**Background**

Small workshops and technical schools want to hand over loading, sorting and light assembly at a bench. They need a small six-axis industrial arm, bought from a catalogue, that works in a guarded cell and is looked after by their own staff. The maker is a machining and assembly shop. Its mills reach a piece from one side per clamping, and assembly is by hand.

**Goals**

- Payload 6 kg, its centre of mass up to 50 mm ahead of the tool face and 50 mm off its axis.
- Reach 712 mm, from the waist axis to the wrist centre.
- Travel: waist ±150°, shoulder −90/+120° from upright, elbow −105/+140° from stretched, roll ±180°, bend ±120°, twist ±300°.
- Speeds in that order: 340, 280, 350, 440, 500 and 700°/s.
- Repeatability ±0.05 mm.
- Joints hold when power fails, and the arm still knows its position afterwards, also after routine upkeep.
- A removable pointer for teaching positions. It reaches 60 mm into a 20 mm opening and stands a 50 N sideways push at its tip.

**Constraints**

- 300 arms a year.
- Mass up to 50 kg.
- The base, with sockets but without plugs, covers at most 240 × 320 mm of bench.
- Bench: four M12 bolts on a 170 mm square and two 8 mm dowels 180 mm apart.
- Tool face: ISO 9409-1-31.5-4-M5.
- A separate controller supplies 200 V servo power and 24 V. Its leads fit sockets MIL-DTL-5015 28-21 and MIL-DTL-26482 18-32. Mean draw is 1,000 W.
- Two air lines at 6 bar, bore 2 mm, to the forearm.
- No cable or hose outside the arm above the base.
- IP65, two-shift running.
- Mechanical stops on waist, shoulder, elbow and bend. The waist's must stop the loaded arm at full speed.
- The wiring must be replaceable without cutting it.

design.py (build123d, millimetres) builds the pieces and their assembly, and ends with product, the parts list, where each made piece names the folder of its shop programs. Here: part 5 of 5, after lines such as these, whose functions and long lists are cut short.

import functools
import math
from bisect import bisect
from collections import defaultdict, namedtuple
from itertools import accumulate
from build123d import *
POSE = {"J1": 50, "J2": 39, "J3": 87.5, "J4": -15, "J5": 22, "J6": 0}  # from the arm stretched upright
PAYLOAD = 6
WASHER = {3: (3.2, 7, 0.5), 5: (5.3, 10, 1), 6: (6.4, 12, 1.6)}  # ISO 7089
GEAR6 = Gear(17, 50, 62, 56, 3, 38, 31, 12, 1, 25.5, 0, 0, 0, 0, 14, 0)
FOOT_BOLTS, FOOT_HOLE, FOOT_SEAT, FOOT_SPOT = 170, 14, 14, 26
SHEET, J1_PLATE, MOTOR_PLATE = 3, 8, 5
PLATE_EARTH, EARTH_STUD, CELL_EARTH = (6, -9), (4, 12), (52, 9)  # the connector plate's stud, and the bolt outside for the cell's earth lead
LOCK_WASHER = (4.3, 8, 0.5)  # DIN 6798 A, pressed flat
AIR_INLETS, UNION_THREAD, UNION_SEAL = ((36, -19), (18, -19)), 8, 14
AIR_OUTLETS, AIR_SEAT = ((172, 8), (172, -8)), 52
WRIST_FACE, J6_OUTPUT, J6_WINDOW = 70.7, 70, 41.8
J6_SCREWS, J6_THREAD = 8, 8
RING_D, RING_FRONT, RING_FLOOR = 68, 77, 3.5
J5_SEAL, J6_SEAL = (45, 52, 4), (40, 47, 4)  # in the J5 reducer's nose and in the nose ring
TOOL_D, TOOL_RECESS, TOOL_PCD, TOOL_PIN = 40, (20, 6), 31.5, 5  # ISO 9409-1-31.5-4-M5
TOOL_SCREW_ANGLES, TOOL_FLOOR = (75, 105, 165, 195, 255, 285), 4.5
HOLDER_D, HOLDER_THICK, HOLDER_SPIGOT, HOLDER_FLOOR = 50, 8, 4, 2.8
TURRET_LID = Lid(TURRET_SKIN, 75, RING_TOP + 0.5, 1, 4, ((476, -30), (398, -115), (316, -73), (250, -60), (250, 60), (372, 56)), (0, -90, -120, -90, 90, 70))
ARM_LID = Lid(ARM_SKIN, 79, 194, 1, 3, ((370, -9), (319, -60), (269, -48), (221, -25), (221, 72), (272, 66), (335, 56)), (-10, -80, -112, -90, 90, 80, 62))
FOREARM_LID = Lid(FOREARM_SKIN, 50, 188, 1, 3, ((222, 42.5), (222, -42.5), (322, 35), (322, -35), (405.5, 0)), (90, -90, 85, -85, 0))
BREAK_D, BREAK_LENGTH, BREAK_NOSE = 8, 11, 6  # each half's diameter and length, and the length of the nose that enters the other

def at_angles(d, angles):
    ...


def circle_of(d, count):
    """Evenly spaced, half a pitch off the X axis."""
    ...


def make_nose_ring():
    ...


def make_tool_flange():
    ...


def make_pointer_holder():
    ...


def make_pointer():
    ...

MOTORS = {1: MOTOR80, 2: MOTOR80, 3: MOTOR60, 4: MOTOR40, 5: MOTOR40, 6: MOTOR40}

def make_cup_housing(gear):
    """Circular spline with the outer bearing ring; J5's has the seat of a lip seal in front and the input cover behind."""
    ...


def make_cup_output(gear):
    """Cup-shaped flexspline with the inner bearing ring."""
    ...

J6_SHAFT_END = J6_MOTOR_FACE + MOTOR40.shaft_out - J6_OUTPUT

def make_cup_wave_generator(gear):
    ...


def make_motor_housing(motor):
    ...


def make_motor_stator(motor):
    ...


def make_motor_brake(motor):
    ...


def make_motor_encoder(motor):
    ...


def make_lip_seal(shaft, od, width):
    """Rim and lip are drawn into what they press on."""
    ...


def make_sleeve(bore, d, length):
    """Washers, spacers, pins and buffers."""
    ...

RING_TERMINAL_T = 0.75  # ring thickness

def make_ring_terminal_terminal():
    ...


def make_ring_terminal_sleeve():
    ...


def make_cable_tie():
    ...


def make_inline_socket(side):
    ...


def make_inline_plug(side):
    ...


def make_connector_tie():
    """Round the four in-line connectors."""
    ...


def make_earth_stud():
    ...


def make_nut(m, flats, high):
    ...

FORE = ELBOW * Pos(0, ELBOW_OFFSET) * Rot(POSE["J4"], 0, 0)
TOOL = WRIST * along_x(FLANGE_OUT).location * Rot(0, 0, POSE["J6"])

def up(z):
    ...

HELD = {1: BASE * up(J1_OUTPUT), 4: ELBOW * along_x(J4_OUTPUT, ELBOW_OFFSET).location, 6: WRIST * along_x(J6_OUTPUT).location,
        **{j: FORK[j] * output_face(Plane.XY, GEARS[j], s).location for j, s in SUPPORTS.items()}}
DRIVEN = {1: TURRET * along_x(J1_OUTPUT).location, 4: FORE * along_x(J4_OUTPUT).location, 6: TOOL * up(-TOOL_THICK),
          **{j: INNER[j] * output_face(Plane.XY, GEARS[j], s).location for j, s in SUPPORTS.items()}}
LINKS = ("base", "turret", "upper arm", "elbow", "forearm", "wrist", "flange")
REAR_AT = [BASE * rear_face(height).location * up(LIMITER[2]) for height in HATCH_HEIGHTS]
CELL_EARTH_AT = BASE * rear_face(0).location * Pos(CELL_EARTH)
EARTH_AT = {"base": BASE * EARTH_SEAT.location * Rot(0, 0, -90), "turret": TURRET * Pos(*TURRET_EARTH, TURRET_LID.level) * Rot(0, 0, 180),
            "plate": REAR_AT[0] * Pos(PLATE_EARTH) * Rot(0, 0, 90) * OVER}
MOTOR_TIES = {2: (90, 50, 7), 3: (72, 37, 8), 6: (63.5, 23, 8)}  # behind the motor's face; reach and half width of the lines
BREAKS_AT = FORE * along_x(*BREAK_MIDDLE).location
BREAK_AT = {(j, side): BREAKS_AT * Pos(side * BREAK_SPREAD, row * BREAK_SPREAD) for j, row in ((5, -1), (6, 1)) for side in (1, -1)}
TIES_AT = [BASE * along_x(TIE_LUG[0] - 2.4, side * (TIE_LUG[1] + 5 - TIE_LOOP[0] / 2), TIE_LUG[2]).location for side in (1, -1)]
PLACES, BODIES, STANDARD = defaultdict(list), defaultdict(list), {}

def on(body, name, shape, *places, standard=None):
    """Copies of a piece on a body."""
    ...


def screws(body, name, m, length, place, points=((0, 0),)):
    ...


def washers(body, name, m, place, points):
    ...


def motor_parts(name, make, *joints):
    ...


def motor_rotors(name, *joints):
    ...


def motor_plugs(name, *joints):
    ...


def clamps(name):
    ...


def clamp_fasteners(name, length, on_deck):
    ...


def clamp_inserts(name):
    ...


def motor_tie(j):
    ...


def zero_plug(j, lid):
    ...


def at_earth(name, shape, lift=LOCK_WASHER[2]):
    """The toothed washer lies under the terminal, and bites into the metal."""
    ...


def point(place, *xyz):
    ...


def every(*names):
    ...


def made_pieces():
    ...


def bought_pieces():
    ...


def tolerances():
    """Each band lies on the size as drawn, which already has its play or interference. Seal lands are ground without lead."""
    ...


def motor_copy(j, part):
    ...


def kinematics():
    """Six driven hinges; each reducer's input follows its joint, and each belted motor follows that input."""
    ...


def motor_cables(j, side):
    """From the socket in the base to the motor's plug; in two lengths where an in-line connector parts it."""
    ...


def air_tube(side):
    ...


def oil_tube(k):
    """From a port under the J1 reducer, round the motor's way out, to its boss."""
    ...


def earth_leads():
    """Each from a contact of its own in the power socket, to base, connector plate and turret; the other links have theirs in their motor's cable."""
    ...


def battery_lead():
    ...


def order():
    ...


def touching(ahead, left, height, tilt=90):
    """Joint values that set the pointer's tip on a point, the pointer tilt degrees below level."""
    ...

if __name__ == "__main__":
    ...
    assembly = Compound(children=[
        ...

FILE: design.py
        *on("wrist", "J6 reducer housing", make_cup_housing(GEAR6), HELD[6]),  # J6 reducer housing
        *on("flange", "J6 reducer output", make_cup_output(GEAR6), DRIVEN[6]),  # J6 reducer output
        *on("J6 rotor", "J6 wave generator", make_cup_wave_generator(GEAR6), HELD[6]),  # J6 wave generator
        *screws("J6 rotor", "J6 shaft screw", 3, 8, HELD[6] * up(J6_SHAFT_END + 2.5)),  # J6 shaft screw
        *on("wrist", "Nose ring", make_nose_ring(), HELD[6] * up(-GEAR6.proud)),  # Nose ring
        *on("wrist", "J6 lip seal", make_lip_seal(*J6_SEAL), HELD[6] * up(RING_FRONT - 1 - J6_SEAL[2] - J6_OUTPUT)),  # J6 lip seal
        *screws("wrist", "J6 housing screw", 3, 45, HELD[6] * up(RING_FLOOR - GEAR6.proud), circle_of(GEAR6.pcd, J6_SCREWS)),  # J6 housing screw
        *on("flange", "Tool flange", make_tool_flange(), TOOL),  # Tool flange
        *screws("flange", "J6 output screw", 3, 10, DRIVEN[6] * up(TOOL_FLOOR), at_angles(GEAR6.out_pcd, TOOL_SCREW_ANGLES)),  # J6 output screw
        *on("flange", "Tool pin", make_sleeve(0, TOOL_PIN, 12), TOOL * Pos(TOOL_PCD / 2, 0, -6), standard={"bought": f"ISO2338 {TOOL_PIN}x12"}),  # Tool pin
        *on("flange", "Pointer holder", make_pointer_holder(), TOOL),  # Pointer holder
        *screws("flange", "Holder screw", 5, 10, TOOL * up(HOLDER_FLOOR), circle_of(TOOL_PCD, 4)),  # Holder screw
        *on("flange", "Pointer", make_pointer(), TOOL * up(HOLDER_THICK)),  # Pointer
        *motor_parts("Motor 750 W housing", make_motor_housing, 1, 2),  # Motor 750 W housing
        *motor_parts("Motor 750 W stator", make_motor_stator, 1, 2),  # Motor 750 W stator
        *motor_parts("Motor 750 W brake", make_motor_brake, 1, 2),  # Motor 750 W brake
        *motor_parts("Motor 750 W encoder", make_motor_encoder, 1, 2),  # Motor 750 W encoder
        *motor_rotors("Motor 750 W rotor", 1, 2),  # Motor 750 W rotor
        *motor_plugs("Motor 750 W plug", 1, 2),  # Motor 750 W plug
        *motor_parts("Motor 400 W housing", make_motor_housing, 3),  # Motor 400 W housing
        *motor_parts("Motor 400 W stator", make_motor_stator, 3),  # Motor 400 W stator
        *motor_parts("Motor 400 W brake", make_motor_brake, 3),  # Motor 400 W brake
        *motor_parts("Motor 400 W encoder", make_motor_encoder, 3),  # Motor 400 W encoder
        *motor_rotors("Motor 400 W rotor", 3),  # Motor 400 W rotor
        *motor_plugs("Motor 400 W plug", 3),  # Motor 400 W plug
        *motor_parts("Motor 100 W housing", make_motor_housing, 4, 5, 6),  # Motor 100 W housing
        *motor_parts("Motor 100 W stator", make_motor_stator, 4, 5, 6),  # Motor 100 W stator
        *motor_parts("Motor 100 W brake", make_motor_brake, 4, 5, 6),  # Motor 100 W brake
        *motor_parts("Motor 100 W encoder", make_motor_encoder, 4, 5, 6),  # Motor 100 W encoder
        *motor_rotors("Motor 100 W rotor", 4, 5, 6),  # Motor 100 W rotor
        *motor_plugs("Motor 100 W plug", 4, 5, 6),  # Motor 100 W plug
        *clamps("Harness clamp"),  # Harness clamp
        *clamp_inserts("Harness clamp"),  # Harness clamp insert
        *clamps("Arm cable clamp"),  # Arm cable clamp
        *clamp_inserts("Arm cable clamp"),  # Arm cable clamp insert
        *clamps("Forearm cable clamp"),  # Forearm cable clamp
        *clamp_inserts("Forearm cable clamp"),  # Forearm cable clamp insert
        *clamps("Wrist cable clamp"),  # Wrist cable clamp
        *clamp_inserts("Wrist cable clamp"),  # Wrist cable clamp insert
        *clamp_fasteners("Clamp screw", 8, on_deck=False),  # Clamp screw
        *clamp_fasteners("Deck clamp screw", 6, on_deck=True),  # Deck clamp screw
        *on("base", "Harness tie", make_cable_tie(), *TIES_AT),  # Harness tie
        *on("forearm", "In-line socket", make_inline_socket(1), BREAK_AT[5, 1], BREAK_AT[6, 1]),  # In-line socket
        *on("forearm", "In-line plug", make_inline_plug(1), BREAK_AT[5, 1], BREAK_AT[6, 1]),  # In-line plug
        *on("forearm", "In-line encoder socket", make_inline_socket(-1), BREAK_AT[5, -1], BREAK_AT[6, -1]),  # In-line encoder socket
        *on("forearm", "In-line encoder plug", make_inline_plug(-1), BREAK_AT[5, -1], BREAK_AT[6, -1]),  # In-line encoder plug
        *on("forearm", "Connector tie", make_connector_tie(), BREAKS_AT * up(-BREAK_LENGTH / 2)),  # Connector tie
        *motor_tie(2),  # J2 motor tie
        *motor_tie(3),  # J3 motor tie
        *motor_tie(6),  # J6 motor tie
        *[copy for j, lid in ((2, TURRET_LID), (3, ARM_LID), (5, FOREARM_LID)) for copy in zero_plug(j, lid)],  # Zero hole plug
        *at_earth("Earth terminal", make_ring_terminal_terminal()),  # Earth terminal
        *at_earth("Earth terminal sleeve", make_ring_terminal_sleeve()),  # Earth terminal sleeve
        *at_earth("Earth lock washer", make_sleeve(*LOCK_WASHER), 0),  # Earth lock washer
        *[copy for body in LINKS[:2] for copy in screws(body, "Earth screw", 4, 8, EARTH_AT[body] * up(RING_TERMINAL_T + LOCK_WASHER[2]))],  # Earth screw
        *on("base", "Earth stud", make_earth_stud(), EARTH_AT["plate"] * up(-SHEET), standard={"bought": "STUD M{}x{}".format(*EARTH_STUD)}),  # Earth stud
        *on("base", "Earth nut", make_nut(EARTH_STUD[0], 7, 3.2), EARTH_AT["plate"] * up(RING_TERMINAL_T + LOCK_WASHER[2]), standard={"bought": "ISO4032 M4"}),  # Earth nut
        *washers("base", "Earth bolt washer", 6, CELL_EARTH_AT, [(0, 0)]),  # Earth bolt washer
        *screws("base", "Earth bolt", 6, 12, CELL_EARTH_AT * up(WASHER[6][2])),  # Earth bolt
    ])

    product = {
        "name": "Six-axis industrial robot arm",
        "yearly": 300,
        "pieces": {**made_pieces(), **bought_pieces(), **STANDARD},
        "bodies": dict(BODIES),
        "joins": [["Rating plate-1", "Base-1", "glue"], ["J1 lip seal-1", "Base-1", "press"], ["J2 lip seal-1", "Upper arm-1", "press"],
                  ["J3 lip seal-1", "Elbow housing-1", "press"], ["J4 lip seal-1", "Elbow housing-1", "press"],
                  ["Saddle cap-1", "Turret-1", "press"], ["Fork cap-1", "Forearm-1", "press"], ["Tool pin-1", "Tool flange-1", "press"],
                  *[[f"J{j} support bearing outer ring-1", link, "press"] for j, link in ((2, "Upper arm-1"), (3, "Elbow housing-1"), (5, "Wrist housing-1"))],
                  ["J1 stop pin-1", "Base-1", "press"], ["J1 stop buffer-1", "J1 stop pin-1", "press"],
                  ["J5 stop pin-1", "Forearm-1", "press"], ["J5 stop buffer-1", "J5 stop pin-1", "press"],
                  ["J1 seal track-1", "Turret-1", "press"], ["J4 seal track-1", "Forearm-1", "press"], ["Earth stud-1", "Connector plate-1", "press"],
                  *[[copy, "J4 cable tube-1", "glue"] for copy in every("J4 tube flange", "J4 tube ring")],  # two-part epoxy
                  ["J5 lip seal-1", "Wrist housing-1", "press"], ["J5 reducer lip seal-1", "J5 reducer housing-1", "press"], ["J6 lip seal-1", "Nose ring-1", "press"],
                  *[[copy, link, "press"] for copy, link in zip(every("Zero hole plug"), ("Turret-1", "Upper arm-1", "Forearm-1"))],
                  *[[f"J{j} motor tie-1", motor_copy(j, "brake"), "tie"] for j in MOTOR_TIES],
                  *[["Connector tie-1", copy, "tie"] for copy in every("In-line socket", "In-line encoder socket")],
                  *[[copy, "Connector plate-1", "press"] for copy in every("Socket nut")],
                  *[[copy, "Battery board-1", "glue"] for copy in every("Cell holder", "Diode", "Battery plug")],  # soldered
                  *[[cell, holder, "press"] for cell, holder in zip(every("Lithium cell"), every("Cell holder"))],
                  *[[copy, "Upper arm-1", "press"] for copy in every("Side plug")], *[[copy, "Battery hatch-1", "press"] for copy in every("Board standoff")]],
        # The ranges are the controller's, which also keeps the forearm off base and turret. Buffers lie past both ends of J1, J2, J3 and J5.
        # However J4 stands, J3 meets its buffers just past its range, and they give way by their rated 3 mm or more before metal meets.
        **kinematics(),
        "tolerances": tolerances(),
        "tools": [{"on": "Tool flange-1", "at": point(TOOL), "payload_kg": PAYLOAD}],
        # The controller (220 V single phase) stands in its own cabinet, with the fuses, and is left out. Through the two sockets it gives:
        #   three-phase 200 V from six servo amplifiers on a 310 V link, on 13 A contacts: J1, J2 4 A (peak 13) on 0.75 mm2, J3 2.4 A (peak 8) on 0.5 mm2,
        #   J4 to J6 1.1 A (peak 4) on 0.2 mm2;
        #   24 V for the six brakes, 0.3 to 0.45 A each, from one output each. Phases, earth and brake run in each motor's orange cable.
        #   5 V, 0.15 A and RS-485 for each absolute encoder and the winding's thermal protector, in each motor's grey cable.
        #   18 phases and 9 brake cores (one return for two brakes) leave ten contacts for earth: one for each motor, each green lead and the shell.
        #   The cell's own earth lead goes on the bolt outside. The covers are earthed through their screws and gasket rings, on bare seats.
        # The battery board gives 3.6 V, 0.1 mA an encoder through the red lead to the signal socket, and from there along the grey cables.
        # An encoder's in-line connector carries 5 V, 0 V, the data pair, the battery pair, the protector (which returns on 0 V) and the screen.
        # Stop button, door and enabling switch act in the controller on two channels: they cut the amplifiers and the 24 V, and the brakes close.
        # The arm has no fan. The two blue tubes carry air for a gripper. The harness twists over 300 mm at J1 and 240 mm at J4, and bends in loops at J2, J3 and J5.
        # The leads of J5 and J6 part under the forearm cover, so that the loom draws out of J4. The two white tubes lead J1's oil to its gauge and its drain.
        "cables": [*[cable for j in MOTORS for side in (1, -1) for cable in motor_cables(j, side)], *earth_leads(), battery_lead(),
                   air_tube(1), air_tube(-1), oil_tube(0), oil_tube(1)],
        "order": order(),  # the reducers' screws take 2, 4.5 and 9 N m for M3, M4 and M5, those of the tool flange 2.4
        "show": [{"move": touching(620, 0, 300), "seconds": 0.8}, {"move": touching(520, -60, 380), "seconds": 0.5}, {"move": touching(450, -110, 300), "seconds": 0.5},
                 {"move": touching(440, 0, 380), "seconds": 0.5}, {"move": touching(440, 90, 300), "seconds": 0.5},
                 {"move": {"J1": 60, "J2": -45, "J3": -20, "J4": 110, "J5": 55, "J6": 190}, "seconds": 1.3},
                 {"move": {"J1": -115, "J2": -25, "J3": -45, "J4": -100, "J5": -85, "J6": -190}, "seconds": 1.7},
                 {"move": dict.fromkeys(POSE, 0), "seconds": 1.2}],
        "spec": {"grams": 43200,
                 "watts": 1000,  # an estimate of the highest mean draw
                 "flows": [{"of": "air", "bar": 6, "in": point(REAR_AT[0], *inlet, SHEET), "out": point(FORE, x, AIR_SEAT, z), "bore": 2}
                           for inlet, (x, z) in zip(AIR_INLETS, AIR_OUTLETS)],
                 "ip": 65, "mates": [["Tool flange-1", f"PCD {TOOL_PCD}"], ["Base-1", f"holes {FOOT_BOLTS}"]]},
        "stands": False,
        "mounted": ["Base-1"],  # by four M12 bolts and two dowels of the cell's table; it works behind the cell's guard
    }
